**Background**
Machine shops and repair works drill, ream, countersink and tap castings and frames that are too heavy to shift under a fixed spindle. They need a radial arm drilling machine: the work stays bolted down, and one operator brings the spindle to each hole. We expect to build 300 a year.

**Goals**
- Drill from solid 40 mm in cast iron and 32 mm in steel. Allow for 7 kN of feed thrust, and 200 N m at the slowest speed for large taps, in both directions.
- Reach holes from 350 mm or less to 950 mm or more from the column's face, all round the column.
- Bring the spindle nose from 320 mm or less to 1,000 mm or more above the base's work surface. Height is set under power, at 1 m/min or faster.
- Feed stroke of 250 mm or more.
- Speeds from 85 rpm or slower to 1,100 rpm or faster, with no step above 2.1 to 1.
- Power feeds from 0.11 mm or less to 0.22 mm or more per turn, with no step above 1.8 to 1. The feed must stop by itself at a set depth of up to 100 mm.
- A raised work surface of at least 400 x 400 mm for small work.
- Its own coolant supply, at least 20 litres.

**Constraints**
- Tools have Morse 4 shanks; clamping gear fits 22 mm T-slots.
- Supply: 380 V, three phases, 16 A fuses.
- The base stands on a plot of 1.7 x 0.85 m and may be bolted to the concrete floor. Nothing may rise above 2.7 m at any arm height.
- Dry mass at most 1,600 kg, for the customers' cranes.
- Indoor use among chips, iron dust and water-based coolant.
- After a power cut nothing may restart by itself. The arm must not drop when power fails or when its lifting drive wears out.

The designer's answer:

**What the drill asks of the frame**

I start at the cutting edge. A 40 mm drill in iron at 0.25 mm a turn, with a cutting pressure of about 1,300 N/mm², needs 1,300 x 0.25 x 40² / 8 = 65 N m. At 244 rpm that is 1.7 kW, so a 2.2 kW motor suits. The brief's 7 kN of thrust I round up to a working load of 8 kN, and I let the feed slip at about 10 kN.

That thrust acts at the end of a long arm. The spindle hangs 200 mm in front of the arm's centre line and stands at most 1,158 mm out along it, so it is 1,175 mm from the column's axis. The column therefore sees 8 kN x 1.175 m = 9.4 kN m. A tube of 240 mm outside and 210 mm inside, less its keyway, has a section modulus of about 550,000 mm³ and is bent to 17 MPa. Strength is easy; stiffness and the clamps are the real work.

**Two movements at one column**

The arm must swing and rise. The simple way is a collar on a fixed column, where one clamp holds both movements. But then every swing loosens the clamp that holds the height, and the lift screw has to travel round the column as well. I put a ground iron sleeve over a fixed post instead. The sleeve swings, the arm slides on the sleeve and is keyed to it, and the lift screw hangs from a cap on top and swings with them. Each movement has its own clamp.

About 7.4 kN swings. Two disc springs under the thrust bearing push up with 12.6 kN, so the sleeve floats with its flange 0.15 mm above its seat. A two-part ring with a V-groove pulls it down and locks it. I estimate that the flange dips 0.09 mm with the head right out, so the gap has to be set carefully.

For the lift I compare a ball screw with a trapezoidal one. Arm and head weigh about 5.5 kN. On a 6 mm lead they would drive a ball screw back with 5.5 kN x 6 mm / 2π = 5.3 N m, and only a brake would hold them. A Tr36x6 thread has a lead angle of 3.3 degrees, below the friction angle of nearly 6 degrees at a friction of 0.1, so it holds by itself. The screw hangs in tension; its 22.7 mm neck carries 5,500 / 405 = 14 MPa. A second bronze nut runs unloaded below the first and catches the arm if that one strips. The 0.75 kW motor drives through 20/46 and 17/49, which gives 1,390 x 0.435 x 0.347 x 6 = 1,260 mm/min. A ball clutch slips if the arm is blocked, and a switch at the collar's clamp allows the lift only when the clamp is free.

**Torque at 75 rpm from a small motor**

An inverter and one fixed ratio would save most of the gears. But 2.2 kW at 1,420 rpm is 14.8 N m; geared for 1,100 rpm it gives 19 N m at the spindle, a tenth of what the taps need. So I use sliding gears: three pairs (21/55, 30/46, 42/34), then two (20/60, 50/30), then 20/48. They give 75, 129, 244, 377, 643 and 1,218 rpm, and the largest step is 1.89. At 75 rpm the motor's power is worth 279 N m; with a tenth lost, 250 remain.

The feed leaves the spindle's drive through 48/144 and one of three pairs, then a worm and an 80-tooth wheel, and a 19-tooth pinion on the quill's rack. The pinion moves the quill 119.4 mm a turn, so the feeds are 0.10, 0.16 and 0.25 mm. Two ball levers close a toothed clutch between worm wheel and pinion. A ramp behind the depth dial pushes a plunger and a small lever, which draw that clutch open. A spiral spring balances the quill, and a sprung pad keeps it where it is left.

**Iron, steel and sheet**

Base, table, pedestal, arm, head and cap are sand-cast iron. At 300 a year patterns are reasonable, and casting gives closed boxes with ribs, coolant tank and bearing bosses in one piece. It asks for one degree of draft, walls of about 12 mm in the arm and head, rounded inside corners, and openings through which the cores are held and cleared. The arm is a closed box because the offset spindle twists it. Its ways are part of the casting, hardened and ground. The head rolls along them on two hardened tyres, and a dovetail gib and a cam clamp hold it.

The motor-driven spur gears and their splined shafts are 20MnCr5, hobbed or turned, case-hardened, and ground where they fit. Larger gears of the sliding clusters are cut apart and shrunk on, so that the hob can run out. Spindle and quill are 42CrMo4; lift nuts and worm wheel are bronze. The thin covers and the control box are laser-cut sheet. I buy bearings, seals, motors, coolant pump, switchgear, springs, knobs and the eight-way slip ring that takes power past the swing.

**Putting it together**

The base is levelled first, then tank lid, pedestal and pump go on. The clamp seat, foot bearing, disc springs and thrust bearing follow, then the sleeve, the top bearing and the locknut that sets the flange's gap. The arm, already fitted with nuts, screw and control box, is lowered over the sleeve, and the cap closes the top. The head is built apart: gear pack from above, quill from below, feed box from the front. It slides onto the arm from the free end, before the end stops are screwed on. The table comes last. The base must be anchored before the arm is swung: by my mass estimates, an unanchored machine with the head out sideways comes close to tipping. It must therefore leave the works with a brace that holds the arm lengthwise over the base, and that comes off only when the anchors are tight.

**Against the brief**

- Hole sizes: the power suffices for 40 mm in iron by calculation; steel and the cutting itself are to be tested. Thrust: designed for 8 kN, to be tested. Torque: met, 250 N m by calculation, and in both directions, as a switch reverses the motor.
- Reach: met, 302 to 1,055 mm from the column's face. All round: met with half a turn each way. The bearings turn endlessly but the coolant hose does not, so the arm goes back the way it came. Low down, it must be raised to pass the ring's lever.
- Nose height: met, 275 to 1,126 mm between the limit switches, the lower figure with the quill down. Lift speed: met, 1.26 m/min.
- Stroke: met, 280 mm. Speeds and feeds: met as above.
- Depth stop: met for range, 110 mm on the dial; its repeatability is to be tested. Deeper holes are fed with the dial slackened, and the operator watches the depth.
- Raised surface: met, 450 x 450 mm. Coolant: met, 25 litres.
- Morse 4 socket and 22 mm T-slots: met.
- Supply: about 8 A expected, to be tested.
- Chips, iron dust and coolant: not shown yet. Wipers and felts guard the column and the track, seals and gaskets the spindle and the switchgear; a trial in wet iron dust has to prove them.
- Plot: met, 1,500 x 756 mm over the tank's drain plug. Height: met, 2,447 mm over the spindle motor with the arm at the top. Mass: 1,450 to 1,530 kg by estimate, too near the limit of 1,600 kg to call it met; to be weighed with the guard, the protective hose and the brace fitted, as the cranes lift them too.
- Power cut: met; one contactor feeds all motors, drops out, and needs the start button. Arm held: met by the self-locking thread and the second nut; if the first nut strips, the arm settles 4 mm onto the second.

Some weak spots remain. There is no guard round the chuck. It must get a clear one that adjusts to the tool's length, with a switch that stops the spindle when it is swung aside and keeps it off until the start button is pressed; its room beside the coolant nozzle has to be worked out. The selector rods are unhardened under their detent balls; they must be hardened at the notches, or these will wear. Some head lids may need a dowel hole reamed at assembly. The hanging cables behind the column need a yearly look for chafing. They carry 380 V, so they must also run in a tough protective hose, which may ask for larger clamps.

**An open chuck, a loose arm and worn cables**

The model that follows doesn't yet have the guard, the brace or the hose. All three hold up its release.

design.py (build123d, millimetres) builds the pieces and their assembly, and ends with product, the parts list, where each made piece names the folder of its shop programs. Part 1 of 10:

FILE: design.py
"""Radial arm drilling machine: drills 40 mm at a reach of 1000 mm, with six speeds and three feeds."""

from collections import namedtuple
from functools import cache
from math import acos, asin, atan2, cos, degrees, dist, hypot, pi, radians, sin, sqrt, tan

from build123d import *


RIGHT, BACK, UP = (1, 0, 0), (0, 1, 0), (0, 0, 1)
LEFT, FRONT, DOWN = (-1, 0, 0), (0, -1, 0), (0, 0, -1)
CUT = Mode.SUBTRACT


def polar(r, angle):
    return r * cos(radians(angle)), r * sin(radians(angle))


def facing(at, way=UP, spin=0):
    """A place whose z points along way: for a screw, out of the work."""
    across = RIGHT if way in (UP, DOWN, FRONT, BACK) else BACK if way in (LEFT, RIGHT) else UP
    return Location(Plane(at, x_dir=across, z_dir=way)) * Rot(0, 0, spin)


def circle_of(place, d, count, start=0):
    return [place * Pos(*polar(d / 2, start + 360 * k / count)) for k in range(count)]


def heading(a, b):
    return degrees(atan2(b[1] - a[1], b[0] - a[0]))


def shaft_between(a, from_a, b, from_b, side):
    """Where a shaft stands that keeps its centre distances to the shafts a and b."""
    span = dist(a, b)
    x, y = polar(from_a, heading(a, b) + side * degrees(acos((from_a**2 + span**2 - from_b**2) / (2 * from_a * span))))
    return a[0] + x, a[1] + y


def meshed(line, angle, teeth, mate):
    """The angle of a gear of mate teeth that lies along line from a gear standing at angle."""
    return line + 180 + 180 / mate - (angle - line) * teeth / mate


# ---------------------------------------------------------------- fits and standard parts
LOOSE, RUN, SLIP = 0.25, 0.05, 0.03  # play: spigots that are set true and screwed down, running fits, keyed and plugged fits
TIGHT, PRESS, SHRINK = 0.01, 0.02, 0.04  # interference: bearings and small pins in iron, pressed, put on warm
EASY, END_FLOAT, LEAD_IN = 0.01, 0.4, 1.5  # H7 seats that a bearing slides into: their play, their spare depth, their chamfer
PRESSURE_ANGLE, BACKLASH, HOB_R = 20, 0.05, 0.25  # in modules: the backlash off each tooth, and the radius at the hob's tip
DRAFT, PRINT = 1, 40  # castings: degrees; how far a core stands out
SMALL_R, FOOT_R, CORE_R, BLEND = 3, 4, 6, 8  # their corners: at pads and small pieces, at the foot of ribs, inside, outside
SLOPE = tan(radians(DRAFT))
PITCH = {3: 0.5, 4: 0.7, 5: 0.8, 6: 1, 8: 1.25, 10: 1.5, 12: 1.75, 16: 2, 20: 2.5, 24: 3}
CLEAR = {3: 3.4, 4: 4.5, 5: 5.5, 6: 6.6, 8: 9, 10: 11, 12: 13.5, 16: 17.5, 20: 22, 24: 25}
CAP_HEAD = {4: (7, 3), 5: (8.5, 4), 6: (10, 5), 8: (13, 6), 10: (16, 8), 12: (18, 10), 16: (24, 14), 20: (30, 17)}  # ISO 4762: head, key
FLAT_HEAD = 2.24  # ISO 10642, in diameters
COUNTERBORE = {4: 8, 5: 10, 6: 11, 8: 15, 10: 18, 12: 20, 16: 26, 20: 33}
NUT = {6: (10, 5.2), 8: (13, 6.8), 12: (18, 10.8), 16: (24, 14.8), 20: (30, 18)}  # ISO 4032: flats, height
WASHER = {12: (13, 24, 2.5), 16: (17, 30, 3), 20: (21, 37, 3)}  # ISO 7089
KEY = {5: (5, 3, 2.3), 6: (6, 3.5, 2.8), 8: (7, 4, 3.3), 14: (9, 5.5, 3.8)}  # DIN 6885: height, depth in shaft and hub
BEARING = {"6003": (17, 35, 10), "6005": (25, 47, 12), "6006": (30, 55, 13), "6007": (35, 62, 14),
           "6008": (40, 68, 15), "6009": (45, 75, 16), "6012": (60, 95, 18), "6020": (100, 150, 24),
           "6204": (20, 47, 14), "7004 B": (20, 42, 12), "7006 B": (30, 55, 13), "61836": (180, 225, 22), "51106": (30, 47, 11), "51107": (35, 52, 12), "51120": (100, 135, 25)}
ABUTMENT = {"6003": 22, "6006": 37, "6007": 42, "6008": 44, "6009": 54, "6012": 70, "6204": 28.5, "7004 B": 26}  # shoulders at inner rings
SHAFT_SPLINE, SPINDLE_SPLINE = (21, 25, 5), (23, 28, 6)  # ISO 14, six splines: root, tip, width
SPLINE_PLAY, SPLINE_RELIEF = 0.15, 0.3
SLOT_THROAT, SLOT_ROOM, SLOT_LIP, SLOT_FLOOR = 22, 38, 22, 38.5  # T-slot 22
PORT, PORT_PITCH, PIPE_PORT, BUTTON_HOLE = 16, 1.5, 13.16, 22.5  # M16x1.5, G1/4, 22 mm devices
LARGE_PORT, FEED_CABLE, HOSE_D, HOSE_BORE = 25, 15, 15, 9  # M25x1.5; the cable of eight cores from the slip ring; braided coolant hose
PLUG_SEAT, GLAND_SEAT, SPOT = 28, 30, 2  # spot faces, and how deep they cut into a cast face
BORE_CLIP = {150: (153.2, 2.5, 4)}  # snap ring SB: groove, thickness, width
SHAFT_CLIP = {14: (13.4, 1), 17: (16.2, 1), 20: (19, 1.2), 25: (23.9, 1.2), 30: (28.6, 1.5), 40: (37.5, 1.75), 50: (47, 2), 60: (57, 2)}  # DIN 471: groove, thickness
NIPPLE, OIL_HOLE = 6, 3  # DIN 71412 M6
DOWEL, DOWEL_L = 6, 24  # ISO 2338
Screws = namedtuple("Screws", "d length places")
Key = namedtuple("Key", "shaft width length z")
Motor = namedtuple("Motor", "d length cowl fins flange thick circle hole spigot spigot_h shaft shaft_l key box_angle box_z rib_screws")
Lever = namedtuple("Lever", "d length thread")
MAIN_MOTOR = Motor(186, 327, 102, 40, 250, 14, 215, 14.5, 180, 4, 28, 60, Key(28, 8, 50, -30), 90, 100, (50, 130, 210))  # IEC 100 B5
LIFT_MOTOR = Motor(150, 252, 92, 32, 200, 10, 165, 12, 130, 3.5, 19, 40, Key(19, 6, 32, -20), 180, 84, ())  # IEC 80 B5
MAIN_RPM, LIFT_RPM, SPIGOT_PLAY, MOTOR_RIB = 1420, 1390, 0.15, 14
COWL_SCREWS = [Rot(0, 0, angle) * facing((0, 0, 0), RIGHT) for angle in (0, 120, 240)]
SWITCH_H, SWITCH_REACH, SWITCH_ROLLER, SWITCH_TRAVEL, SWITCH_TAIL = 30, 32, 12, 5, -68  # limit switch EN 50047, from its two screws
SWITCH_SCREWS = Screws(4, 35, [Pos(0, y, SWITCH_H) for y in (-10, 10)])
LINE_FIRST, LINE_STEP = 14, 16  # clamp blocks: the lines lie one above the other
CAP_LINES, HEAD_LINES, HOSE_LINES = (9, FEED_CABLE), (10, 10, HOSE_D), (HOSE_D,)


def line_screws(lines):
    height = 2 * LINE_FIRST + LINE_STEP * (len(lines) - 1)
    return Screws(6, 5 * round((height + 10) / 5), [Pos(0, y, height) for y in (-13, 13)])


# ---------------------------------------------------------------- base and table; the column stands on x = y = 0
BASE_LEFT, BASE_RIGHT, BASE_HALF, BASE_H, BASE_CORNER = -275, 1225, 375, 160, 70
BASE_WALL, BASE_DECK, BASE_BEAM, BASE_RIB, TANK_END, TANK_FLOOR, TANK_DECK, TANK_HOLE = 15, 20, 54, 12, 200, 12, 30, 220
BASE_RIBS = (460, 710, 960)
BEAM_HALF, RIB_FOOT, ANCHOR_BOSS, SCREW_BOSS, PUMP_HOLE, TANK_LID_D = 33, 40, 52, 48, 92, 264
STRAINER_HOLE, STRAINER_RINGS = 5, ((0, 1), (28, 8), (54, 16))  # diameter and count of each ring
BASE_SLOTS, SLOT_POCKET = (-200, 0, 200), (214, 274, 52)
RIM, GUTTER_W, GUTTER_DEPTH, DRAIN_D, DRAIN_DEPTH, DRAIN_HOLE = 20, 36, 40, 94, 44, 70
ANCHOR_HOLE, ANCHOR_SEAT, ANCHOR_DEPTH = 26, 70, 35
DRAINS = [Pos(96, side * (BASE_HALF - RIM - DRAIN_D / 2 - 1), BASE_H - DRAIN_DEPTH) for side in (-1, 1)]
ANCHORS = [Pos(x, side * y, BASE_H) for x, y in ((-224, 162), (1105, 262)) for side in (-1, 1)]
TANK_PLUG = facing((20, BASE_HALF - 1, 26), BACK)
TANK_GASKET, TANK_LID = 2, Pos(0, 0, 1.7)  # the lid squeezes its gasket
TANK_LID_SCREWS = Screws(5, 12, circle_of(Pos(0, 0, 2), 244, 8))
BASE_EYES = Screws(20, 30, [facing((x, y, 70), way) for x, way in ((BASE_LEFT, LEFT), (BASE_RIGHT, RIGHT)) for y in (-60, 60)])  # for eye bolts
BASE_EARTH = Pos(0, -150, BASE_H)
PUMP = Pos(-100, 290, BASE_H)
PUMP_SCREWS = Screws(6, 20, circle_of(Pos(0, 0, 8), 112, 4, 45))
TABLE_W, TABLE_H, TABLE_PLATE, TABLE_FOOT, TABLE_WALL, TABLE_INSET, TABLE_APRON = 450, 400, 54, 25, 12, 62, 125
TABLE_X, TABLE_Y, TABLE_STEP, TABLE_EDGE = 825, -75, 3, 1
TABLE = Pos(TABLE_X, TABLE_Y, BASE_H)
TABLE_TOP_SLOTS, TABLE_FRONT_SLOTS = (-140, 0, 140), (200, 335)
TABLE_SLING, TABLE_SLING_D, APRON_WALL = facing((0, 25, TABLE_H / 2), RIGHT), 110, 21
TABLE_BOLTS = [Pos(x, y - TABLE_Y, TABLE_FOOT) for x in (196, -196) for y in BASE_SLOTS[:2]]

# ---------------------------------------------------------------- pedestal and post, from their sole
PEDESTAL = Pos(0, 0, BASE_H)
FLANGE_D, FLANGE_H, FLANGE_FLAT = 470, 42, 212
CONE_FOOT, CONE_TOP, CONE_NECK, CONE_H, PEDESTAL_H, PEDESTAL_WALL = 376, 314, 300, 378, 407, 18
POST_D, POST_BORE, POST_SPIGOT, POST_SHOULDER, POST_TOP, POST_TOP_BORE = 176, 128, 200, 192, 1590, 60
FOOT_BEARING_Z, POST_THRUST_Z, TOP_BEARING_Z, POST_NUT_Z = 480, 1500, 1545, 1569
# two disc springs between two shims press up with 12.6 kN, and lift the 7.4 kN that swing until the top bearing meets its locknut
# the nut sets the gap under the sleeve's flange, whose rim dips 0.09 with the head right out; 6 kN of the ring's 66 close that gap
POST_SHIM, FLANGE_GAP, FOOT_FLOAT, POST_SPRING = 3, 0.15, 2, (200, 102, 5.5, 11.5)  # the spring: outside, inside, thickness, fitted height
POST_SHELF, SPRING_GUIDE = POST_THRUST_Z - 2 * POST_SHIM - 2 * POST_SPRING[3], POST_SPRING[1] - 0.8
PEDESTAL_SCREWS = Screws(20, 70, circle_of(Pos(0, 0, FLANGE_H), 416, 6, 30))
PANEL_Y, PANEL_Z, PANEL_W, SHEET = -190, 190, 170, 2
PANEL, PANEL_WINDOW = facing((0, PANEL_Y, PANEL_Z), FRONT), (-66, 66, -55, 72)
# the boss is milled flat; a frame of closed-cell NBR sponge lies in a rebate round the window, and the plate squeezes it by a third
PANEL_T, PANEL_WINDOW_R, PANEL_GASKET_W, PANEL_GASKET_T, PANEL_REBATE = 3, 16, 8, 3, 2
SWITCH_BOSS = [(0, 216, -103, 101, 26), (-28, 236, -112, 132, 42), (-100, 256, -122, 142, 50)]  # depth, width, low, high, corner
PANEL_SCREWS = Screws(4, 12, [Pos(x, y, PANEL_T) for x in (-73, 73) for y in (-73, 73)])
MAIN_SWITCH, PUMP_SWITCH, PILOT, PILOT_D = Pos(36, -4, PANEL_T), Pos(-46, -2, PANEL_T), Pos(-12, 61, PANEL_T), 16
EARTH_SCREW = Screws(8, 16, [PANEL * Pos(97, -2)])
PEDESTAL_GLANDS = [facing((x, 173, 110), BACK) for x in (35, -35)]
POST_BAR, POST_BAR_D, POST_PITCH = facing((0, 0, 1100), RIGHT), 40, 2  # takes a lifting bar; M100x2
SLIP_RING_SCREWS = Screws(5, 12, circle_of(Pos(0, 0, POST_TOP + 4), 78, 3))

# ---------------------------------------------------------------- swing clamp and sleeve, from the middle of the ring
RING_Z, RING_D, RING_H, RING_EDGE, SEAT_D = 626, 365, 59, 1.5, 362
RING = Pos(0, 0, RING_Z)
NECK_D, STEP_H = 280, 59
VEE_D, VEE_TIP, VEE_ANGLE, VEE_PLAY = 310, 14, 20, 0.1  # the slack ring lies on the sleeve, with play for its tilt
SEAT_RECESS, SEAT_FLOOR = 252, -14
SEAT_SCREWS = Screws(12, 65, circle_of(Pos(0, 0, SEAT_FLOOR), 230, 6))
RING_HINGE_X, RING_PIN, RING_PIN_Z, RING_LAP, RING_GAP = 170, 12, -51, 14, 3
RING_SCREW_D, RING_PITCH, RING_SCREW_L, RING_COLLAR_BORE = 20, 4, 112, 20.5  # Tr20x4
RING_SCREW_X, RING_LUG, RING_LUG_W, RING_LUG_H, RING_LUG_R, RING_COLLAR, NUT_BLOCK_L = -207, 22, 40, 45, 6.5, 28, 44
RELEASE, RING_ANGLE, COLLAR_ANGLE = 45, 62, 71  # degrees that free the ring and the collar; their levers where the screws begin to draw
# from there ring and collar spring, and the sleeve sinks on its seat: 200 N on the knob takes their levers up to 200 and 60 degrees further,
# through free room, and each screw then draws 11 to 12 kN; the two joints end where that springing begins
RING_LEAN, COLLAR_LEAN = 30, 18  # the levers lean away from the column, so that they pass the collar and each other
RING_SCREW = facing((RING_SCREW_X, -RING_LUG - RING_COLLAR, 0), FRONT, RING_ANGLE)
# each draw nut has a notched flange, which one screw locks: turned notch by notch, it times the lever and takes up wear
DrawNut = namedtuple("DrawNut", "thread body flange notch_r")
DRAW_NUT_L, DRAW_FLANGE, DRAW_NOTCHES = 28, 6, 12
NUT_BLOCK = facing((RING_SCREW_X, RING_LUG, 0), BACK)
RING_LEVER, RING_LEVER_Z, LEVER_TAIL, LEVER_HUB, LEVER_HUB_END, LEVER_PIN = Lever(16, 292, 12), 88, 28, 30, 22, 5
TAIL_D, FINGER, RING_STOP = 15, 8, (13.5, 16)  # a pin through each draw screw's tail meets a stop
RING_NUT_SIZE, NUT_BLOCK_SINK = DrawNut(RING_SCREW_D, 28, 45, hypot(*RING_STOP)), 7
RING_NUT = NUT_BLOCK * Pos(0, 0, NUT_BLOCK_L) * Rot(0, 0, -heading((0, 0), RING_STOP))
RING_NUT_SCREWS = Screws(6, 60, [Pos(RING_STOP[0], -RING_STOP[1], NUT_BLOCK_L + DRAW_FLANGE)])  # its head is the stop
NUT_BLOCK_SCREWS = Screws(6, 50, [Pos(-RING_STOP[0], RING_STOP[1], NUT_BLOCK_L - NUT_BLOCK_SINK)])


def finger_place(stop_at, stop_d, lever_angle, z):
    """On a draw screw: x points along the finger, which meets the stop when the screw is released."""
    angle = heading((0, 0), stop_at) - degrees(asin((stop_d + FINGER) / 2 / dist((0, 0), stop_at)))
    return Pos(0, 0, z) * Rot(0, 0, angle - RELEASE - lever_angle)


RING_FINGER = finger_place(RING_STOP, CAP_HEAD[RING_NUT_SCREWS.d][0], RING_ANGLE, -RING_COLLAR - 2 * RING_LUG - NUT_BLOCK_L - DRAW_FLANGE - 5)
COLUMN_D, COLUMN_BORE, CAP_Z, CAP_RECESS = 240, 210, 1783, 12
GUIDE_ANGLE, GUIDE_Z, GUIDE_DEPTH, GUIDE_W, SLEEVE_THROAT = 125, 200, 6, 16, 120
SLEEVE, SLEEVE_TOP = RING * Rot(0, 0, GUIDE_ANGLE), CAP_Z + CAP_RECESS - RING_Z
SLEEVE_NIPPLE = facing((NECK_D / 2, 0, 43), RIGHT)

# ---------------------------------------------------------------- cap and lift, from the cap's underside
CAP = Pos(0, 0, CAP_Z)
CAP_R, CAP_BACK, CAP_H, CAP_LID, CAP_WALL, CAP_FLOOR = 133, 261, 108, 22, 12, 40
CAP_EDGE, CAP_LID_EDGE, CAP_CORNER = 4, 9, 24
# the slip ring's rotor runs in its own bearings, clear of the cap, which turns it by a screw's head in its fork
ROTOR_WAY, ROTOR_FORK, ROTOR_DRIVE = 25, (6, 9), Screws(8, 12, [facing((32, 0, CAP_RECESS), DOWN)])
CAP_WELL, CAP_WELL_BOSS, CAP_BOSS, CAP_SINK = 44, 60, 26, 13
LIFT_MOTOR_XY, LIFT_XY = (-28, 120), (0, 195)
LIFT_MODULE, LIFT_FIRST, LIFT_SECOND = 2, (20, 46), (17, 49)
LIFT_D, LIFT_PITCH, LIFT_LENGTH, LIFT_TOP = 36, 6, 770, 86  # Tr36x6
LIFT_ROOT, LIFT_FLANK, LIFT_PLAY, LIFT_RELIEF = 29, 15, 0.15, (-22, -10)  # DIN 103
LIFT_LOW_Z, LIFT_HIGH_Z, LIFT_NUTS_Z = 48, 88, 70
IDLER_XY = shaft_between(LIFT_MOTOR_XY, LIFT_MODULE * sum(LIFT_FIRST) / 2, LIFT_XY, LIFT_MODULE * sum(LIFT_SECOND) / 2, -1)
IDLER_ANGLE = meshed(heading(LIFT_XY, IDLER_XY), 0, *LIFT_SECOND[::-1])
LIFT_ROTOR_ANGLE = meshed(heading(IDLER_XY, LIFT_MOTOR_XY), IDLER_ANGLE, *LIFT_FIRST[::-1])
LIFT_SCREW, IDLER = Pos(*LIFT_XY), facing((*IDLER_XY, 0), UP, IDLER_ANGLE)
LIFT_SEAT = Pos(*LIFT_MOTOR_XY, CAP_H + CAP_LID)
LIFT_KEY, IDLER_KEY = Key(30, 8, 22, 54), Key(20, 6, 14, 80)
LIFT_NUTS_D, LIFT_NUTS_PITCH, LIFT_SEAL, LIFT_SEAL_Z = 25, 1.5, (30, 42, 7), 15
PINION_HUB, PINION_HOLE, LIFT_W, LIFT_CLEAR, LIFT_HUB, BALL_CARRIER_D = 33, 50, 18, 34, 45, 58
PINION_LOCK = Screws(6, 6, [facing((0, LIFT_MOTOR.shaft / 2 + 6, 27), BACK)])
# overload clutch on the idler: three disc springs press the wheel on six balls with 0.76 kN, and it slips at 21 N m
CLUTCH_BALL, BALL_SINK, IDLER_CONE = 8, 1.5, 90
IDLER_SHOULDER, IDLER_SPRING_Z, DISC_SPRING = LIFT_NUTS_Z + 2, 98, (40, 20.4, 1, 1.8)  # outside, inside, thickness, fitted height
IDLER_BALLS = circle_of(Pos(0, 0, LIFT_HIGH_Z - 1 - BALL_SINK), 42, 6, 30)
IDLER_CLIP_Z = IDLER_SPRING_Z + 3 * DISC_SPRING[3]
CAP_SEAL_D, CAP_SEAL_T = 18, 1.5  # a bonded seal under each screw's head keeps the oil in
CAP_SCREWS = Screws(12, 35, circle_of(Pos(0, 0, CAP_FLOOR - CAP_SINK + CAP_SEAL_T), 196, 6, 30))
CAP_LID_SCREWS = Screws(8, 30, [Pos(side * x, y, CAP_H + CAP_LID - 9) for x, y in ((57, -98), (114, 30), (114, 242)) for side in (-1, 1)])
LIFT_MOTOR_SCREWS = Screws(10, 25, circle_of(LIFT_SEAT * Pos(0, 0, LIFT_MOTOR.thick), LIFT_MOTOR.circle, 4, 45))
CAP_DOWELS, CAP_DOWEL = [Pos(x, y, CAP_H) for x, y in ((-116, 180), (116, 90))], 8
CAP_PLATE, CAP_PLATE_SIZE, LABEL = facing((CAP_R, 102, CAP_H), RIGHT) * Rot(DRAFT, 0, 0) * Pos(0, -42), (170, 76), 1
CAP_REAR = facing((0, CAP_BACK, CAP_H), BACK) * Rot(-DRAFT, 0, 0)
CAP_GLASS, CAP_DRAIN, CAP_FILLER = CAP_REAR * Pos(55, 15), facing((58, 228, 0), DOWN), Pos(84, 200, CAP_H + CAP_LID)
CAP_GLAND = Pos(0, 0, CAP_H + CAP_LID)
CAP_CLAMP, CAP_EARTH = CAP_REAR * Pos(-84, 87) * Rot(0, 0, 90), facing((-62, 0, CAP_RECESS), DOWN)
TRIP_XY, TRIP_D, TRIP_LENGTH, TRIP_THREAD = (-65, 160), 12, 832, 18  # the rod that carries the limit switches' dogs
TRIP_ROD = facing((*TRIP_XY, 0), DOWN)
DOG_D, DOG_L, DOG_NOSE, DOG_RAMP, DOG_LEAD = 24, 40, 14, 30, 14  # each switch opens 10 before the arm's stop
DOG_LOCK = Screws(6, 6, [facing((-DOG_D / 2, 0, 28), LEFT)])

# ---------------------------------------------------------------- arm, from the collar's lower end
ARM_Z = 920
ARM = Pos(0, 0, ARM_Z)
COLLAR_D, COLLAR_H, COLLAR_EDGE, WIPER_D, WIPER_H, FELT_D, FELT_H = 300, 475, 7, 282, 16, 256, 8
LUG_END, LUG_HALF, LUG_LOW, LUG_HIGH, SLIT = -222, 55, 15, 452, 4
ARM_END, ARM_TOP, ARM_ROOT_LOW, ARM_TIP_LOW = 1455, 472, 8, 257
ARM_FRONT, ARM_BACK, ARM_TIP_BACK, ARM_KNEE, ARM_WALL = -50, 100, 50, 620, 12
ARM_CELLS = ((140, 614), (626, 1030), (1042, 1441))
WAY_START, WAY_FACE, WAY_LOW, WAY_HIGH, LOWER_WAY, UPPER_WAY, WAY_RECESS = 283, -110, 260, 465, 45, 50, 10
TRACK_W, TRACK_LIP, DOVETAIL, DOVETAIL_LAND = 28, 22, 20, 4
GROOVE_BACK, CORE_RAMP = ARM_FRONT + BLEND + 1, (330, 400)  # the cores step back from the groove behind the track, which keeps a full wall
RUN_OUT, CORE_HOLE, CORE_HOLE_Z, CORE_HOLE_SPAN = 25, 70, 350, 140
ARM_EYES = Screws(16, 27, [Pos(x, 0, ARM_TOP) for x in (176, 828)])  # for eye bolts
EYE_BOSS_D, EYE_BOSS_L = 44, 46
ARM_TAPER = degrees(atan2(ARM_BACK - ARM_TIP_BACK, ARM_END - ARM_KNEE))


def arm_rear(x, z):
    """A place on the arm's back."""
    return Pos(x, ARM_BACK - max(x - ARM_KNEE, 0) * tan(radians(ARM_TAPER)), z) * Rot(0, 0, -ARM_TAPER * (x > ARM_KNEE)) * facing((0, 0, 0), BACK)


ARM_COVERS, ARM_COVER_SIZE = [arm_rear(sum(cell) / 2, CORE_HOLE_Z) for cell in ARM_CELLS[1:]], (240, 100)
ARM_COVER_SCREWS = Screws(5, 10, [Pos(x, y, SHEET) for x in (-110, 110) for y in (-40, 40)])
ARM_CLAMP, HOSE_CLAMP = arm_rear(1000, 262), arm_rear(260, 120)
ARM_NIPPLES = [facing((*polar(COLLAR_D / 2, 142), z), (*polar(1, 142), 0)) for z in (70, 405)]
COLLAR_BOLT_X, COLLAR_SCREW_Z, COLLAR_BOLT_Z, COLLAR_HEAD = -175, 65, 395, 54
COLLAR_SCREW_D, COLLAR_SHANK, COLLAR_BOLT_D, COLLAR_BOLT_L, COLLAR_BOLT_SHANK = 24, 45, 20, 155, 100
COLLAR_SCREW = facing((COLLAR_BOLT_X, -LUG_HALF, COLLAR_SCREW_Z), FRONT, COLLAR_ANGLE)
COLLAR_NUT_SIZE, COLLAR_SPOTS = DrawNut(COLLAR_SCREW_D, 32, 48, 22.5), (56, 72)  # spot faces under the screw's head and its nut
COLLAR_NUT = facing((COLLAR_BOLT_X, LUG_HALF - SPOT, COLLAR_SCREW_Z), BACK, 180)
COLLAR_NUT_SCREWS = Screws(6, 16, [Pos(COLLAR_NUT_SIZE.notch_r, 0, DRAW_FLANGE)])
COLLAR_BOLT = facing((COLLAR_BOLT_X, -LUG_HALF, COLLAR_BOLT_Z), FRONT)
SPREADERS = [facing((COLLAR_BOLT_X, -LUG_HALF, z), FRONT) for z in (COLLAR_BOLT_Z - 52, COLLAR_SCREW_Z + 52)]
SPREADER, THIN_NUT = Screws(16, 70, [Pos(0, 0, 13.6)]), 8  # locked where it lets the slit close by 0.6
COLLAR_STOP, STOP_PIN, INTERLOCK_D, INTERLOCK_ENDS, INTERLOCK_THROW = (18, -24), 10, 40, (-8, 14), 4.5
COLLAR_FINGER = finger_place(COLLAR_STOP, STOP_PIN, COLLAR_ANGLE, -2 * LUG_HALF - 25)
COLLAR_STOP_PIN = facing((COLLAR_BOLT_X + COLLAR_STOP[0], LUG_HALF - 20, COLLAR_SCREW_Z + COLLAR_STOP[1]), BACK)
INTERLOCK = facing((COLLAR_BOLT_X, LUG_HALF, COLLAR_SCREW_Z + 24 + SWITCH_REACH), BACK, 90)
COLLAR_LEVER, COLLAR_LEVER_Z = Lever(16, 282, 12), 60
GUIDE_PLUG, GUIDE_FLANGE, GUIDE_SEAT = 40, (65, 8), 145  # a plug through the collar, whose tongue runs in the column's keyway
GUIDE = facing((*polar(GUIDE_SEAT, GUIDE_ANGLE), GUIDE_Z), (*polar(1, GUIDE_ANGLE), 0))
GUIDE_SCREWS = Screws(6, 20, circle_of(Pos(0, 0, GUIDE_FLANGE[1]), 53, 2))
WIPERS = [Pos(0, 0, COLLAR_H), facing((0, 0, 0), DOWN)]
WIPER_SCREWS = Screws(5, 25, circle_of(Pos(0, 0, WIPER_H - 0.4), 266, 4, 45))
NUT_LUG_H, NUT_LUG_HALF, NUT_LUG_END, LIFT_NUT_D, LIFT_NUT_FLANGE, SAFETY_GAP, SAFETY_H = 80, 50, 46, 56, 16, 4, 30
LIFT_NUT = facing((*LIFT_XY, COLLAR_H - NUT_LUG_H), DOWN)
LIFT_NUT_SCREWS = Screws(8, 30, circle_of(Pos(0, 0, LIFT_NUT_FLANGE), 72, 4, 45))
SAFETY_ENDS = LIFT_NUT_FLANGE + SAFETY_GAP, LIFT_NUT_FLANGE + SAFETY_GAP + SAFETY_H
SAFETY_SCREWS = Screws(4, 45, circle_of(Pos(0, 0, SAFETY_ENDS[1]), 47, 2))
LIFT_NUT_L, LIFT_NUT_RIM = 60, 88
LIFT_NIPPLE = facing((0, -LIFT_NUT_RIM / 2, LIFT_NUT_FLANGE / 2), FRONT)
LIMIT_T, LIMIT_ZS = 5, (365, 285)  # the limit switches' plate, on the nut's lug; its x runs back from the trip rod
LIMIT_PLATE = facing((TRIP_XY[0] + SWITCH_H / 2 + LIMIT_T, TRIP_XY[1], sum(LIMIT_ZS) / 2), LEFT)
LIMIT_OUTLINE = [(-8, -120), (62, -120), (100, -60), (100, 60), (-8, 60)]
LIMIT_SCREWS = Screws(6, 16, [Pos(x, -106, LIMIT_T) for x in (22, 52)])
LIMITS = [Pos(DOG_D / 2 - 4 + SWITCH_ROLLER / 2 + SWITCH_REACH, sum(LIMIT_ZS) / 2 - z, LIMIT_T) * Rot(0, 0, 180) for z in LIMIT_ZS]
ROD_GUIDE = (-11, 39, 20, 28)  # from, to, width, height
ROD_GUIDE_SCREWS = Screws(5, 35, [Pos(x, 0, LIMIT_T + ROD_GUIDE[3]) for x in (16, 31)])
BUFFER_W, BUFFER_H, BUFFER_T, BUFFER_XS = 35, 52, 25, (272.5, 1437.5)
BUFFER_R, BUFFER_PAD, BUFFER_SINK = 7, 10, 11  # a steel block stops the head, through a pad of rubber
BUFFERS = [facing((x, WAY_FACE + WAY_RECESS, 362), FRONT, spin) for x, spin in zip(BUFFER_XS, (0, 180))]
BUFFER_SCREWS = Screws(10, 30, [Pos(-BUFFER_PAD / 2, y, BUFFER_T - BUFFER_SINK) for y in (-13, 13)])
RACK_MODULE, RACK_START, RACK_LENGTH, RACK_W, RACK_H, RACK_FIRST = 2, 380, 880, 20, 22, 1.3
RACK = Pos(RACK_START, ARM_FRONT - RACK_W / 2, WAY_LOW)
RACK_SCREWS = Screws(6, 20, [facing((RACK_FIRST + (2.5 + 27 * k) * pi * RACK_MODULE, 0, 10), DOWN) for k in range(6)])  # each through a tooth
PLATE_ANGLE, DATA_PLATE, WARNING_PLATE = -95, (76, 311, 123), (71, 174, 134)  # degrees of wrap, lower edge, height
DATA_SCREWS = Screws(3, 6, [facing((*polar(COLLAR_D / 2 + LABEL, PLATE_ANGLE + a), z), (*polar(1, PLATE_ANGLE + a), 0))
                            for a in (-35.5, 35.5) for z in (317, 428)])
BOX_W, BOX_H, BOX_DEPTH, BOX_SHEET, PILLAR_L = 430, 290, 120, 1.5, 120
TRAY_RELIEF, TRAY_SEAM = 4, 1.8  # from the corner: where the bends end, and the flanges
BOX = facing((365, ARM_BACK, 300), BACK, 180)
PILLARS = Screws(6, 10, [Pos(x, y, BOX_SHEET) for x in (-197, 197) for y in (-127, 127)])
RAILS, RAIL_L, RAIL_END = [Pos(0, y, BOX_SHEET) for y in (65, -60)], 400, 7
Device = namedtuple("Device", "size rail xs")  # width, height, depth, poles
BREAKER, PUMP_BREAKER = Device((54, 82, 74, 3), 0, [-153]), Device((45, 90, 76, 3), 0, [-102.5])
PRIMARY_BREAKER, CONTROL_BREAKER = Device((36, 82, 74, 2), 0, [-61]), Device((18, 82, 74, 1), 0, [-33])
TRANSFORMER, TERMINALS = Device((86, 84, 96, 4), 0, [25]), Device((104, 50, 46, 20), 0, [128])
CONTACTOR, PAIRS, RELAYS = Device((45, 77, 90, 4), 1, [-157.5]), Device((90, 77, 90, 8), 1, [-88, 4]), Device((45, 68, 84, 3), 1, [76, 122.5])
END_CLAMPS = [Device((6, 45, 35, 0), rail, xs) for rail, xs in enumerate(([-183, -21, 71, 183], [-183, 148]))]
RAIL_SCREWS = Screws(5, 10, [rail * Pos(side * (RAIL_L / 2 - RAIL_END), 0, 1) for rail in RAILS for side in (-1, 1)])
BOX_GLANDS = [facing((side * BOX_W / 2, y, 60), way) for side, way, ys in ((1, RIGHT, (-24,)), (-1, LEFT, (-20, 20)), (1, RIGHT, (99, 64, -60))) for y in ys]
BOX_FEED_GLAND = facing((BOX_W / 2, 20, 60), RIGHT)
COVER_W, COVER_H, COVER_DEPTH, GASKET_T = BOX_W + 2 * BOX_SHEET + 4, BOX_H + 2 * BOX_SHEET + 4, 18, 2
BOX_EARTH, COVER_EARTH = Pos(165, 120, BOX_SHEET) * Rot(0, 0, 180), Pos(155, -112, BOX_SHEET) * Rot(0, 0, 180)
LUG_T, TOOTHED_WASHER = 1, 0.7
EARTH_BOLT = Screws(6, 12, [Pos(0, 0, LUG_T + TOOTHED_WASHER)])

# ---------------------------------------------------------------- head, from the spindle's axis at the head's underside
HEAD_X, HEAD_Y, HEAD_Z = 744, -200, 1028
HEAD = Pos(HEAD_X, HEAD_Y, HEAD_Z)
HEAD_LEFT, HEAD_RIGHT, HEAD_FRONT, HEAD_H, HEAD_TOP, HEAD_EDGE, HEAD_BEVEL, LID_EDGE = -82, 262, -160, 660, 720, 8, 3, 4
HEAD_BACK, HEAD_MID = WAY_FACE - HEAD_Y, (HEAD_LEFT + HEAD_RIGHT) / 2
CASE_BACK, HEAD_WALL, HEAD_SOLE, ROOM_BACK = 260, 12, 14, 72
FLOOR_UNDER, FLOOR, CEILING, LID_UNDER, GASKET, BARREL_TOP = 487, 509, 698, 706, 0.5, 300
BARREL_D, BARREL_RIB, AXLE_BOSS, SPRING_BOSS, SEAL_BOSS, RANGE_BOSS, MOTOR_PAD = 104, 14, 76, 152, 84, 72, 306
FLOOR_STEP, SHELF_RIB, DOOR_RIM = 60, (-50, 110), 15
TRACK_Z, DOVETAIL_Z = ARM_Z + WAY_HIGH - HEAD_Z, ARM_Z + WAY_LOW - HEAD_Z
TOP_HOOK_BACK, LOW_HOOK_BACK, LOW_HOOK_Z, GIB_BACK, GIB_Z = 146, 128, 108, 117, 144
GIB_SCREWS = Screws(6, 45, [facing((x, 110, LOW_HOOK_Z), DOWN) for x in (-55, HEAD_MID, 235)])
GIB_SEAT, JACK_NUT = GIB_Z - 0.5, 4  # four locked screws push the gib up into the dovetail, and the other three hold it on them
GIB_JACKS = Screws(8, 45, [facing((x, 104, GIB_Z - 45), DOWN) for x in (-35, 30, 150, 215)])
ROLLER_D, ROLLER_W, ROLLER_LIP, ROLLER_THROW, ROLLER_PIN_END, ROLLER_SLOT = 44, 12, 2, 1, 48, 3
ROLLER_PIN = (12, 18, 22)  # tip, its length, head
ROLLER_ROOM, ROLLER_ROOM_DEPTH = (-7, 7, -8, ROLLER_D + 4), 53
# each pin's throw lies level, so that it can raise or lower the head
ROLLERS = [facing((x, 98, TRACK_Z + ROLLER_D / 2), BACK, spin) for x, spin in ((HEAD_LEFT + 28, 90), (HEAD_RIGHT - 28, -90))]
ROLLER_JOURNALS = Pos(0, -ROLLER_THROW)
ROLLER_LOCKS = Screws(6, 16, [facing((x, 130, TRACK_Z + ROLLER_D / 2), way) for x, way in ((HEAD_LEFT + 2, LEFT), (HEAD_RIGHT - 2, RIGHT))])
ROLLER_COVERS = [facing((HEAD_LEFT, 104, TRACK_Z), LEFT, 180), facing((HEAD_RIGHT, 104, TRACK_Z), RIGHT)]
TRACK_FELT, ROLLER_COVER_H = 3, 58
ROLLER_COVER_SCREWS = Screws(4, 12, [Pos(x, 52, TRACK_FELT + SHEET) for x in (-8, 8)])
CAM_Y, CAM_Z, CAM_D, CAM_THROW, CAM_ANGLE, CAM_SWING, SHOE_X, SHOE_D = 104, 440, 22, 1.5, 123, 45, 70, 24
CAM = facing((HEAD_LEFT, CAM_Y, CAM_Z), LEFT, CAM_ANGLE)
CAM_LEVER, CAM_LEVER_Z, CAM_LEVER_KNEE, CAM_LEVER_BEND, CAM_LEVER_R = Lever(14, 170, 12), 13, 45, 21, 45
CAM_LOBE, CAM_W, CAM_PIN, CAM_HEAD, CAM_SOCKET, CAM_DEPTH = 18.5, 30, 4, 32, -8, 194
CAM_HEAD_H, CAM_TAIL, CAM_NECK = 27, 38, 13
CAM_LEAD, SHOE_NECK_Z, SHOE_NECK_L = 20, 395, 8  # the lobe meets the shoe with 0.6 of its stroke still to go
CAM_STOP = CAM * Rot(0, 0, CAM_SWING) * Pos(28, CAM_LEVER.d / 2 + 4, -10)
CAM_KEEPER = Screws(6, 35, [facing((x, TOP_HOOK_BACK, z), BACK) for x, z in ((-20, CAM_Z), (SHOE_X, SHOE_NECK_Z))])  # they keep the cam and the shoe in
FACE_W, FACE_SEAM, FACE_TOP, COVER_LOW, COVER_T, WINDOW = 320, 265, 529, 6, 12, (-50, 232, 22, 518)
COVER_WEB, COVER_RIB, COVER_R, COVER_PLAY, COVER_STOCK = 10, 22, 8, 0.1, 3
COVER_BOSS, COVER_RIB_X, COVER_RIB_Z, COVER_RIB_W, BUTTON_WINDOW_R, HUB_HOLE = 120, 52, 335, 8, 12, 86
COVER = HEAD_MID - FACE_W / 2 + 1, HEAD_MID + FACE_W / 2 - 1, COVER_LOW, FACE_TOP - 1
FACE = facing((0, HEAD_FRONT, 0), FRONT)
FACE_SCREWS = Screws(5, 25, [Pos(HEAD_MID + x, z, SHEET) for z in (15, 253, 277, 517) for x in (-151, 151)])
BUTTON_X, BUTTON_PLATE_SIZE = 215, (48, 214)
BUTTON_PLATE, BUTTON_PLATE_SCREWS = Pos(BUTTON_X, 151, SHEET), Screws(3, 8, [Pos(0, y, LABEL) for y in (-100, 100)])
BUTTONS = [Pos(BUTTON_X, z, SHEET + LABEL) for z in (219, 178, 137, 84)]  # arm up, arm down, start, stop
LID_SCREWS = Screws(8, 65, [Pos(x, y, HEAD_TOP - 9) for x in (HEAD_LEFT + 14, HEAD_RIGHT - 14) for y in (HEAD_FRONT + 14, 75, CASE_BACK - 14)])
LID_DOWELS = [Pos(HEAD_LEFT + HEAD_WALL / 2, -60, HEAD_H), Pos(HEAD_RIGHT - HEAD_WALL / 2, 160, HEAD_H)]
LID_EYES, LID_EYE_PAD = Screws(12, 12, [Pos(x, y, HEAD_TOP) for x, y in ((205, -95), (-30, 130))]), 40  # for eye bolts; set screws close them
MOTOR_PAD_FLAT = -6  # the range fork rises in front of it
GUARD_D, GUARD_WALL, GUARD_H, GUARD_FLANGE, GUARD_CAP, TAIL_HOLE = 48.3, 3.2, 121, 5, 6, 56
GUARD_FOOT, GUARD_HOLE = 98, 40
GUARD_SCREWS = Screws(5, 12, circle_of(Pos(0, 0, GUARD_FLANGE), 82, 3, 110))
DOOR, DOOR_SIZE = facing((HEAD_RIGHT, -25, 200), RIGHT), (130, 210)
DOOR_SCREWS = Screws(4, 10, [Pos(x, y, SHEET) for x in (-57, 57) for y in (-97, 97)])
DOOR_KNOB = Pos(0, -66)
PORTHOLE, PORTHOLE_D, PORTHOLE_COVER = facing((HEAD_LEFT, 150, 590), LEFT), 78, (112, 9)
PORTHOLE_SCREWS = Screws(5, 12, circle_of(Pos(0, 0, 3), 94, 4, 45))
SPEED_PLATE, SPEED_PLATE_SIZE = facing((HEAD_LEFT, -40, 565), LEFT), (180, 160)
OIL_PLUGS = [Pos(-35, 205, HEAD_TOP), facing((-35, 205, FLOOR_UNDER), DOWN)]
OIL_GLASS = facing((HEAD_RIGHT, 40, 530), RIGHT)
HEAD_GLAND, HOSE_GLAND = (facing((x, TOP_HOOK_BACK, 415), BACK) for x in (34, -10))
HOSE_WAY, HOSE_GLAND_DEPTH = 17, 16
HEAD_EARTH = facing((170, CASE_BACK, 498), BACK, 90)
CARRIER = facing((236, CASE_BACK, 498), BACK)  # leads the lines from the head down behind the arm
CARRIER_W, CARRIER_T, CARRIER_TOP, CARRIER_KNEE, CARRIER_STEP, CARRIER_DROP, CARRIER_BEND = 40, 4, -14, 40, 46, 144, 5
CARRIER_SCREWS = Screws(6, 16, [Pos(x, 0, CARRIER_T) for x in (-10, 10)])
CARRIER_CLAMP = Pos(0, CARRIER_DROP, CARRIER_STEP + CARRIER_T)
LOOP_REACH = 250  # the lines run on so far from each clamp before they turn

# quill and spindle
QUILL_D, QUILL_LOW, QUILL_TOP, STROKE, QUILL_RACK, QUILL_STOP_Z = 75, 36, 434, 280, 33, 100
NOSE_D, NOSE_Z, SPLINE_Z, SPLINE_NECK, SPINDLE_TOP, SPINDLE_PITCH = 60, -104, 450, 5, 825, 1.5
MORSE_D, MORSE_TAPER, MORSE_DEPTH, DRIFT = 31.267, 0.05194, 107, (12.2, 98, 134)  # Morse 4; drift slot: width, from, to
NOSE_BEARING_Z, NOSE_THRUST_Z, TAIL_THRUST_Z, TAIL_BEARING_Z, SPINDLE_NUT_Z, SPACER_H = 46, 63, 405, 419, 432, 3
NOSE_SEAL, QUILL_BORE, QUILL_SLOT, SPINDLE_WAIST, RING_RELIEF = (42, 62, 7), 38, 5, 33, 2
# grease: to the nose bearings with the quill up, to the tail bearings with it down, to the barrel, and to the arm's two ways
QUILL_DUCTS = NOSE_THRUST_Z + BEARING["51107"][2] / 2, TAIL_THRUST_Z + BEARING["51106"][2] / 2
SPINDLE_NIPPLES = [facing((HEAD_LEFT, 0, z - drop), LEFT) for z, drop in zip(QUILL_DUCTS, (0, STROKE))]
BARREL_NIPPLE, BARREL_DUCT = facing((-BARREL_RIB, HEAD_BACK, 55), BACK), 4.5
WAY_NIPPLES, WAY_DUCT = [facing((HEAD_RIGHT, 81, z), RIGHT) for z in (180, 322)], 18
# a flush plug, whose tongue is the quill's key and stop; through it a spring presses a pad on the quill, which drags with 55 N
QUILL_KEY, QUILL_PLUG, QUILL_FLANGE, QUILL_TONGUE = facing((HEAD_LEFT, 0, QUILL_STOP_Z), LEFT), 20, (45, 5), (12, 19)
QUILL_KEY_SCREWS = Screws(5, 16, circle_of(Pos(0, 0, -0.4), 31, 2, 90))
DRAG_D, DRAG_PAD, DRAG_SPRING, DRAG_THREAD = 8, 12, (7.8, 4.6, 26), 18  # the spring: outside, inside, fitted length
DRAG_Z = HEAD_LEFT + QUILL_D / 2 - QUILL_SLOT
DRAG_SCREW = Screws(10, 10, [Pos(0, 0, DRAG_Z + DRAG_PAD + DRAG_SPRING[2] + 10)])

# speed gears: input shaft, lay shaft, range shaft, drive sleeve
SPEED_MODULE, SPEED_PAIRS, RANGE_PAIRS = 2, ((30, 46), (42, 34), (21, 55)), ((50, 30), (20, 60))
FINAL_MODULE, FINAL_PAIR, FINAL_W, FINAL_Z = 2.5, (20, 48), 25, 513
SPEED_W, SPEED_Z, SPEED_THROW, RANGE_W, RANGE_Z, RANGE_THROW = 16, 568, 32, 18, 633.5, 36
INPUT_XY, RANGE_XY = (118, 130), (FINAL_MODULE * sum(FINAL_PAIR) / 2, 0)
LAY_XY = shaft_between(INPUT_XY, SPEED_MODULE * sum(SPEED_PAIRS[0]) / 2, RANGE_XY, SPEED_MODULE * sum(RANGE_PAIRS[0]) / 2, 1)
INPUT_ANGLE, RANGE_ANGLE, FINAL_ANGLE = heading(INPUT_XY, LAY_XY), heading(RANGE_XY, LAY_XY), meshed(0, 0, *FINAL_PAIR[::-1])
INPUT, LAY, RANGE = facing((*INPUT_XY, 0), UP, INPUT_ANGLE), Pos(*LAY_XY), facing((*RANGE_XY, 0), UP, RANGE_ANGLE)
LayGear = namedtuple("LayGear", "teeth width z angle")

LAY_GEARS = [*(LayGear(lay, SPEED_W - 2, SPEED_Z + (k - 1) * (SPEED_W + SPEED_THROW) - SPEED_W / 2 + 1, meshed(INPUT_ANGLE, INPUT_ANGLE, mate, lay))
               for k, (mate, lay) in enumerate(SPEED_PAIRS)),
             *(LayGear(lay, RANGE_W - 2, RANGE_Z + k * (RANGE_W + RANGE_THROW) - RANGE_W / 2 + 1, meshed(RANGE_ANGLE, RANGE_ANGLE, mate, lay))
               for k, (lay, mate) in enumerate(RANGE_PAIRS))]
LAY_TOPS = [gear.z + gear.width for gear in LAY_GEARS]
SHAFT_BEARINGS = [*(shaft * Pos(0, 0, FLOOR - BEARING["6204"][2]) for shaft in (INPUT, LAY, RANGE)), *(shaft * Pos(0, 0, CEILING) for shaft in (LAY, RANGE))]
CASE_SEATS = [("6009", "6008", (0, 0)), ("6204", "6009", INPUT_XY), ("6204", "6204", LAY_XY), ("6204", "6204", RANGE_XY)]  # in the floor, in the lid, axis
RANGE_CLIP = facing((0, 0, RANGE_Z - RANGE_W / 2), DOWN)  # in the high range it carries the cluster, and the fork runs free
SPEED_KEY, RANGE_KEY, BULL_KEY = Key(36, 6, 28, 2 * SPEED_W), Key(44, 8, 16, 1.5 * RANGE_W), Key(50, 14, 22, FINAL_Z + FINAL_W / 2)
SLEEVE_LOW, SLEEVE_SPLINE, SLEEVE_BORE, SLEEVE_SEAL, SLEEVE_SEAL_Z = 452, 90, 30, (45, 62, 7), 485
SOCKET_Z, SOCKET_FLOOR, SOCKET_VENT = HEAD_TOP - MAIN_MOTOR.shaft_l - 8, 8, 10
MOTOR_SEAT = Pos(*INPUT_XY, HEAD_TOP)
MOTOR_SCREWS = Screws(12, 35, circle_of(MOTOR_SEAT * Pos(0, 0, MAIN_MOTOR.thick), MAIN_MOTOR.circle, 4, 45))

# oil pump: an eccentric on the lay shaft works a plunger, which lifts the oil from the floor to the top gear; from the lay shaft's axis
OIL_PUMP, OIL_PAD, OIL_PAD_R = LAY * Pos(0, 0, FLOOR - SPOT), (46, 91, -25, 25), 12
OIL_CAM_D, OIL_CAM_L, OIL_THROW = 38, LAY_GEARS[1].z - LAY_TOPS[0], 2
OIL_BODY, OIL_NOSE, OIL_BODY_W, OIL_BODY_R = (52, 86, 59), (28, 22, 44), 40, 8  # front, back, height; the barrel's mouth, underside and top
OIL_PLUNGER_D, OIL_PLUNGER_L, OIL_BARREL_END, OIL_SPRING = 12, 36, 78, (11, 9)  # 0.45 cm3 a turn
OIL_BARREL = facing((0, 0, 32), RIGHT)
Valve = namedtuple("Valve", "ball seat z")
OIL_VALVE_X, OIL_INLET_D, OIL_INLET_Z, SUCTION_VALVE, DELIVERY_VALVE = 72, 5, 9, Valve(5, 3.5, 20), Valve(8, 6, 42)
OIL_UNION, UNION_D, UNION_PITCH, UNION_STUD, UNION_SEAT = Pos(OIL_VALVE_X, 0, OIL_BODY[2]), 10, 1, 8, 10  # M10x1
OIL_PIPE_D, OIL_PIPE_WALL, OIL_PIPE_RISE, OIL_PIPE_REACH, OIL_PIPE_BEND = 6, 1, 114, 45, 20
OIL_PUMP_SCREWS = Screws(6, 70, [Pos(78, y, OIL_BODY[2]) for y in (-14, 14)])

# feed gears: take-off, three pairs, overload clutch, worm, dog clutch, quill pinion
FEED_MODULE, TAKE_OFF, FEED_PAIRS = 1.25, (48, 144), ((34, 68), (17, 85), (25, 77))
TAKE_OFF_Z, TAKE_OFF_W, TAKE_OFF_HUB, FEED_W, FEED_Z, FEED_THROW, FEED_SPACER = 469, 12, 12, 11, 396, 22, 7
TAKE_OFF_HUBS, BRACKET_RIB, BRACKET_RIB_END, WORM_NOSE, WORM_FLANGE = (55, 34), 21, -11, 54, (84, -24)
FEED_PINION_ZS = [(FEED_Z + k * (FEED_W + FEED_THROW) - FEED_W / 2 + 1, FEED_Z + k * (FEED_W + FEED_THROW) + FEED_W / 2 - 1) for k in (-1, 0, 1)]
QUILL_TEETH, TRAVERSE_TEETH, WORM_MODULE, WORM_TEETH, WORM_PITCH_D, WORM_L, WHEEL_W = 19, 20, 2, 80, 40, 50, 22
HUB_X, HUB_Z = QUILL_RACK + RACK_MODULE * QUILL_TEETH / 2, DOVETAIL_Z - RACK_MODULE * TRAVERSE_TEETH / 2
WORM_XY = (HUB_X + (WORM_MODULE * WORM_TEETH + WORM_PITCH_D) / 2, -85)
FEED_XY = shaft_between((0, 0), FEED_MODULE * sum(TAKE_OFF) / 2, WORM_XY, FEED_MODULE * sum(FEED_PAIRS[0]) / 2, 1)
FEED_ANGLE, TAKE_OFF_ANGLE = heading(FEED_XY, WORM_XY), meshed(heading((0, 0), FEED_XY), 0, *TAKE_OFF)
FEED_HUB_TURN = 180 / FEED_PAIRS[0][1]
FEED, CHANGE, WORM = facing((*FEED_XY, 0), UP, FEED_ANGLE), facing((*WORM_XY, 0), UP, FEED_ANGLE), Pos(*WORM_XY)
BRACKET_FLOOR, BRACKET_TOP, BRACKET_T, BRACKET_LEFT, BRACKET_RIGHT, BRACKET_BACK, BRACKET_EAR = 346, 446, 16, 85, 182, 69, 25
BRACKET_OUTLINE = [(31, -114), (BRACKET_RIGHT, -114), (BRACKET_RIGHT, BRACKET_BACK - 1), (BRACKET_LEFT, BRACKET_BACK - 1), (BRACKET_LEFT, -55), (31, -82)]
BRACKET_XS = BRACKET_LEFT - BRACKET_EAR / 2, BRACKET_RIGHT + BRACKET_EAR / 2
BRACKET_SCREWS = Screws(8, 25, [facing((x, BRACKET_BACK - 12, z), FRONT) for x in BRACKET_XS for z in (360, 432)])
BRACKET_DOWELS = [facing((x, BRACKET_BACK, FEED_Z), FRONT) for x in BRACKET_XS]
BRIDGE_SCREWS = Screws(8, 20, [Pos(x, y, BRACKET_TOP + 7) for x, y in ((100, 56), (170, 56), (170, 0))])
BRACKET_HOLDS = [(85, -98), (120, 22), (170, -40)]  # screw it to the mill's table
BRIDGE_DOWELS = [Pos(x, y, BRACKET_TOP) for x, y in ((120, 56), (170, 20))]
SHELF_TOP, SHELF_T, SHELF_W, WORM_HOLE = 210, 22, 56, 52
OVERLOAD_Z, OVERLOAD_H, OVERLOAD_D, OVERLOAD_SPRING, OVERLOAD_THREAD = 311, 16, 46, 40, 16
OVERLOAD_NUT_Z = OVERLOAD_Z - OVERLOAD_H - OVERLOAD_SPRING - WASHER[OVERLOAD_THREAD][2] - NUT[OVERLOAD_THREAD][1]
OVERLOAD_BALLS, OVERLOAD_CONE = circle_of(Pos(0, 0, -BALL_SINK), 33, 4, 45), 120
TAKE_OFF_KEY, FEED_PINION_KEY, FEED_KEY = Key(40, 6, 18, 470), Key(17, 5, 14, 472), Key(36, 6, 18, 2 * FEED_W)
DRIVER_KEY, CARRIER_KEY, FINE_KEY = Key(17, 5, 14, 322), Key(15, 5, 14, 302), Key(16, 5, 14, -61)
WORM_BEARING_ZS, FINE_D, FINE_NUT_Z, FINE_RIM_Z, FINE_STUD, FINE_STUD_L, FINE_COLLAR = (2, -50), 107, -72, -82, 12, 19, 26
FINE_RIM_R, FINE_CONE, FINE_RECESS = 7, (38, 48, 66), (54, 40)
WORM_FLOAT = 0.2  # the spacer is so much longer than the housing's shoulder, so the nut cannot preload the worm's bearings
WORM_SCREWS = Screws(6, 25, circle_of(facing((0, 0, -16), DOWN), 69, 3, 90))
BULL_CLIP, TAKE_OFF_CLIP = Pos(0, 0, FINAL_Z + FINAL_W), facing((0, 0, TAKE_OFF_Z - TAKE_OFF_HUB), DOWN)
FEED_CLIP, WORM_CLIP = Pos(0, 0, TAKE_OFF_Z + TAKE_OFF_W), Pos(0, 0, SHELF_TOP)
# a pipe leads from each of these nipples to the rim of a wheel where it meshes: the three feed pairs, the take-off, and the worm
GEAR_NIPPLES = [facing((HEAD_RIGHT, y, z), RIGHT) for y, z in ((-85, 362), (-58, FEED_Z), (-85, 430), (-66, TAKE_OFF_Z + TAKE_OFF_W / 2))]
WORM_NIPPLE, GREASE_PIPE, GREASE_HOLE, GEAR_PIPE_L, WORM_PIPE_L = facing((HEAD_RIGHT, -98, HUB_Z), RIGHT), (8, 5), 8.1, 58, 88
WHEEL_D, WHEEL_SECTIONS = 166, 7
KEY_TURN = 30  # a keyseat lies between two splines of the bore

# feed hub: z runs from the spindle's axis toward the operator
LEVER_ANGLE = 7
AXLE = facing((HUB_X, 0, HUB_Z), FRONT)
HUB = AXLE * Rot(0, 0, LEVER_ANGLE)
REAR_BEARING_Z, MID_BEARING_Z, SPRING_Z, SPRING_W, SPRING_ROOM, WHEEL_Z, PINION_W = -60, 38, 52, 18, 133.6, 74, 44
SPRING_SLOT = facing((12, 0.5, SPRING_Z + SPRING_W / 2), RIGHT)  # for the spring's inner hook
# its outer hook lies in a toothed barrel, which a worm winds from under the head until the quill stays where it is put
TENSION_MODULE, TENSION_TEETH, TENSION_D, TENSION_L, TENSION_TOP, TENSION_NECK = 1.5, 87, 20, 28, 156, 12
TENSION_PITCH_D, SPRING_HOOK, TENSION_RIB = TENSION_D - 2 * TENSION_MODULE, Key(116, 5, SPRING_W, 0), (-36, 10, -72, 0)
TENSION = Pos(HUB_X - (TENSION_MODULE * TENSION_TEETH + TENSION_PITCH_D) / 2, -57)
TENSION_GROOVE, TENSION_LOCK_Z = 16, 8  # a set screw stands in this groove: slack, it keeps the worm in; tight, it locks it
TENSION_LOCK = Screws(6, 16, [facing((-TENSION_GROOVE / 2 - 16, 0, TENSION_LOCK_Z), LEFT)])
TENSION_GROOVE_ZS = [TENSION_LOCK_Z + side * (TENSION_LOCK.d / 2 + RUN) for side in (-1, 1)]
WHEEL_CLIPS, HOOK_SLOT, RACK_RUN_OUT = [facing((0, 0, WHEEL_Z - 0.1), DOWN), Pos(0, 0, WHEEL_Z + WHEEL_W + 0.1)], 3, 5
CLUTCH_Z, CLUTCH_D, DOGS, DOG_H, CLUTCH_THROW, CLUTCH_TUBE, CLUTCH_BORE = 107, 90, 60, 3, 4.5, 52, 40
CLUTCH_FACE, CLUTCH_FLANGE, CLUTCH_RIM, DOG_R = CLUTCH_Z + DOG_H + CLUTCH_THROW, 10, 110, (38, 44)
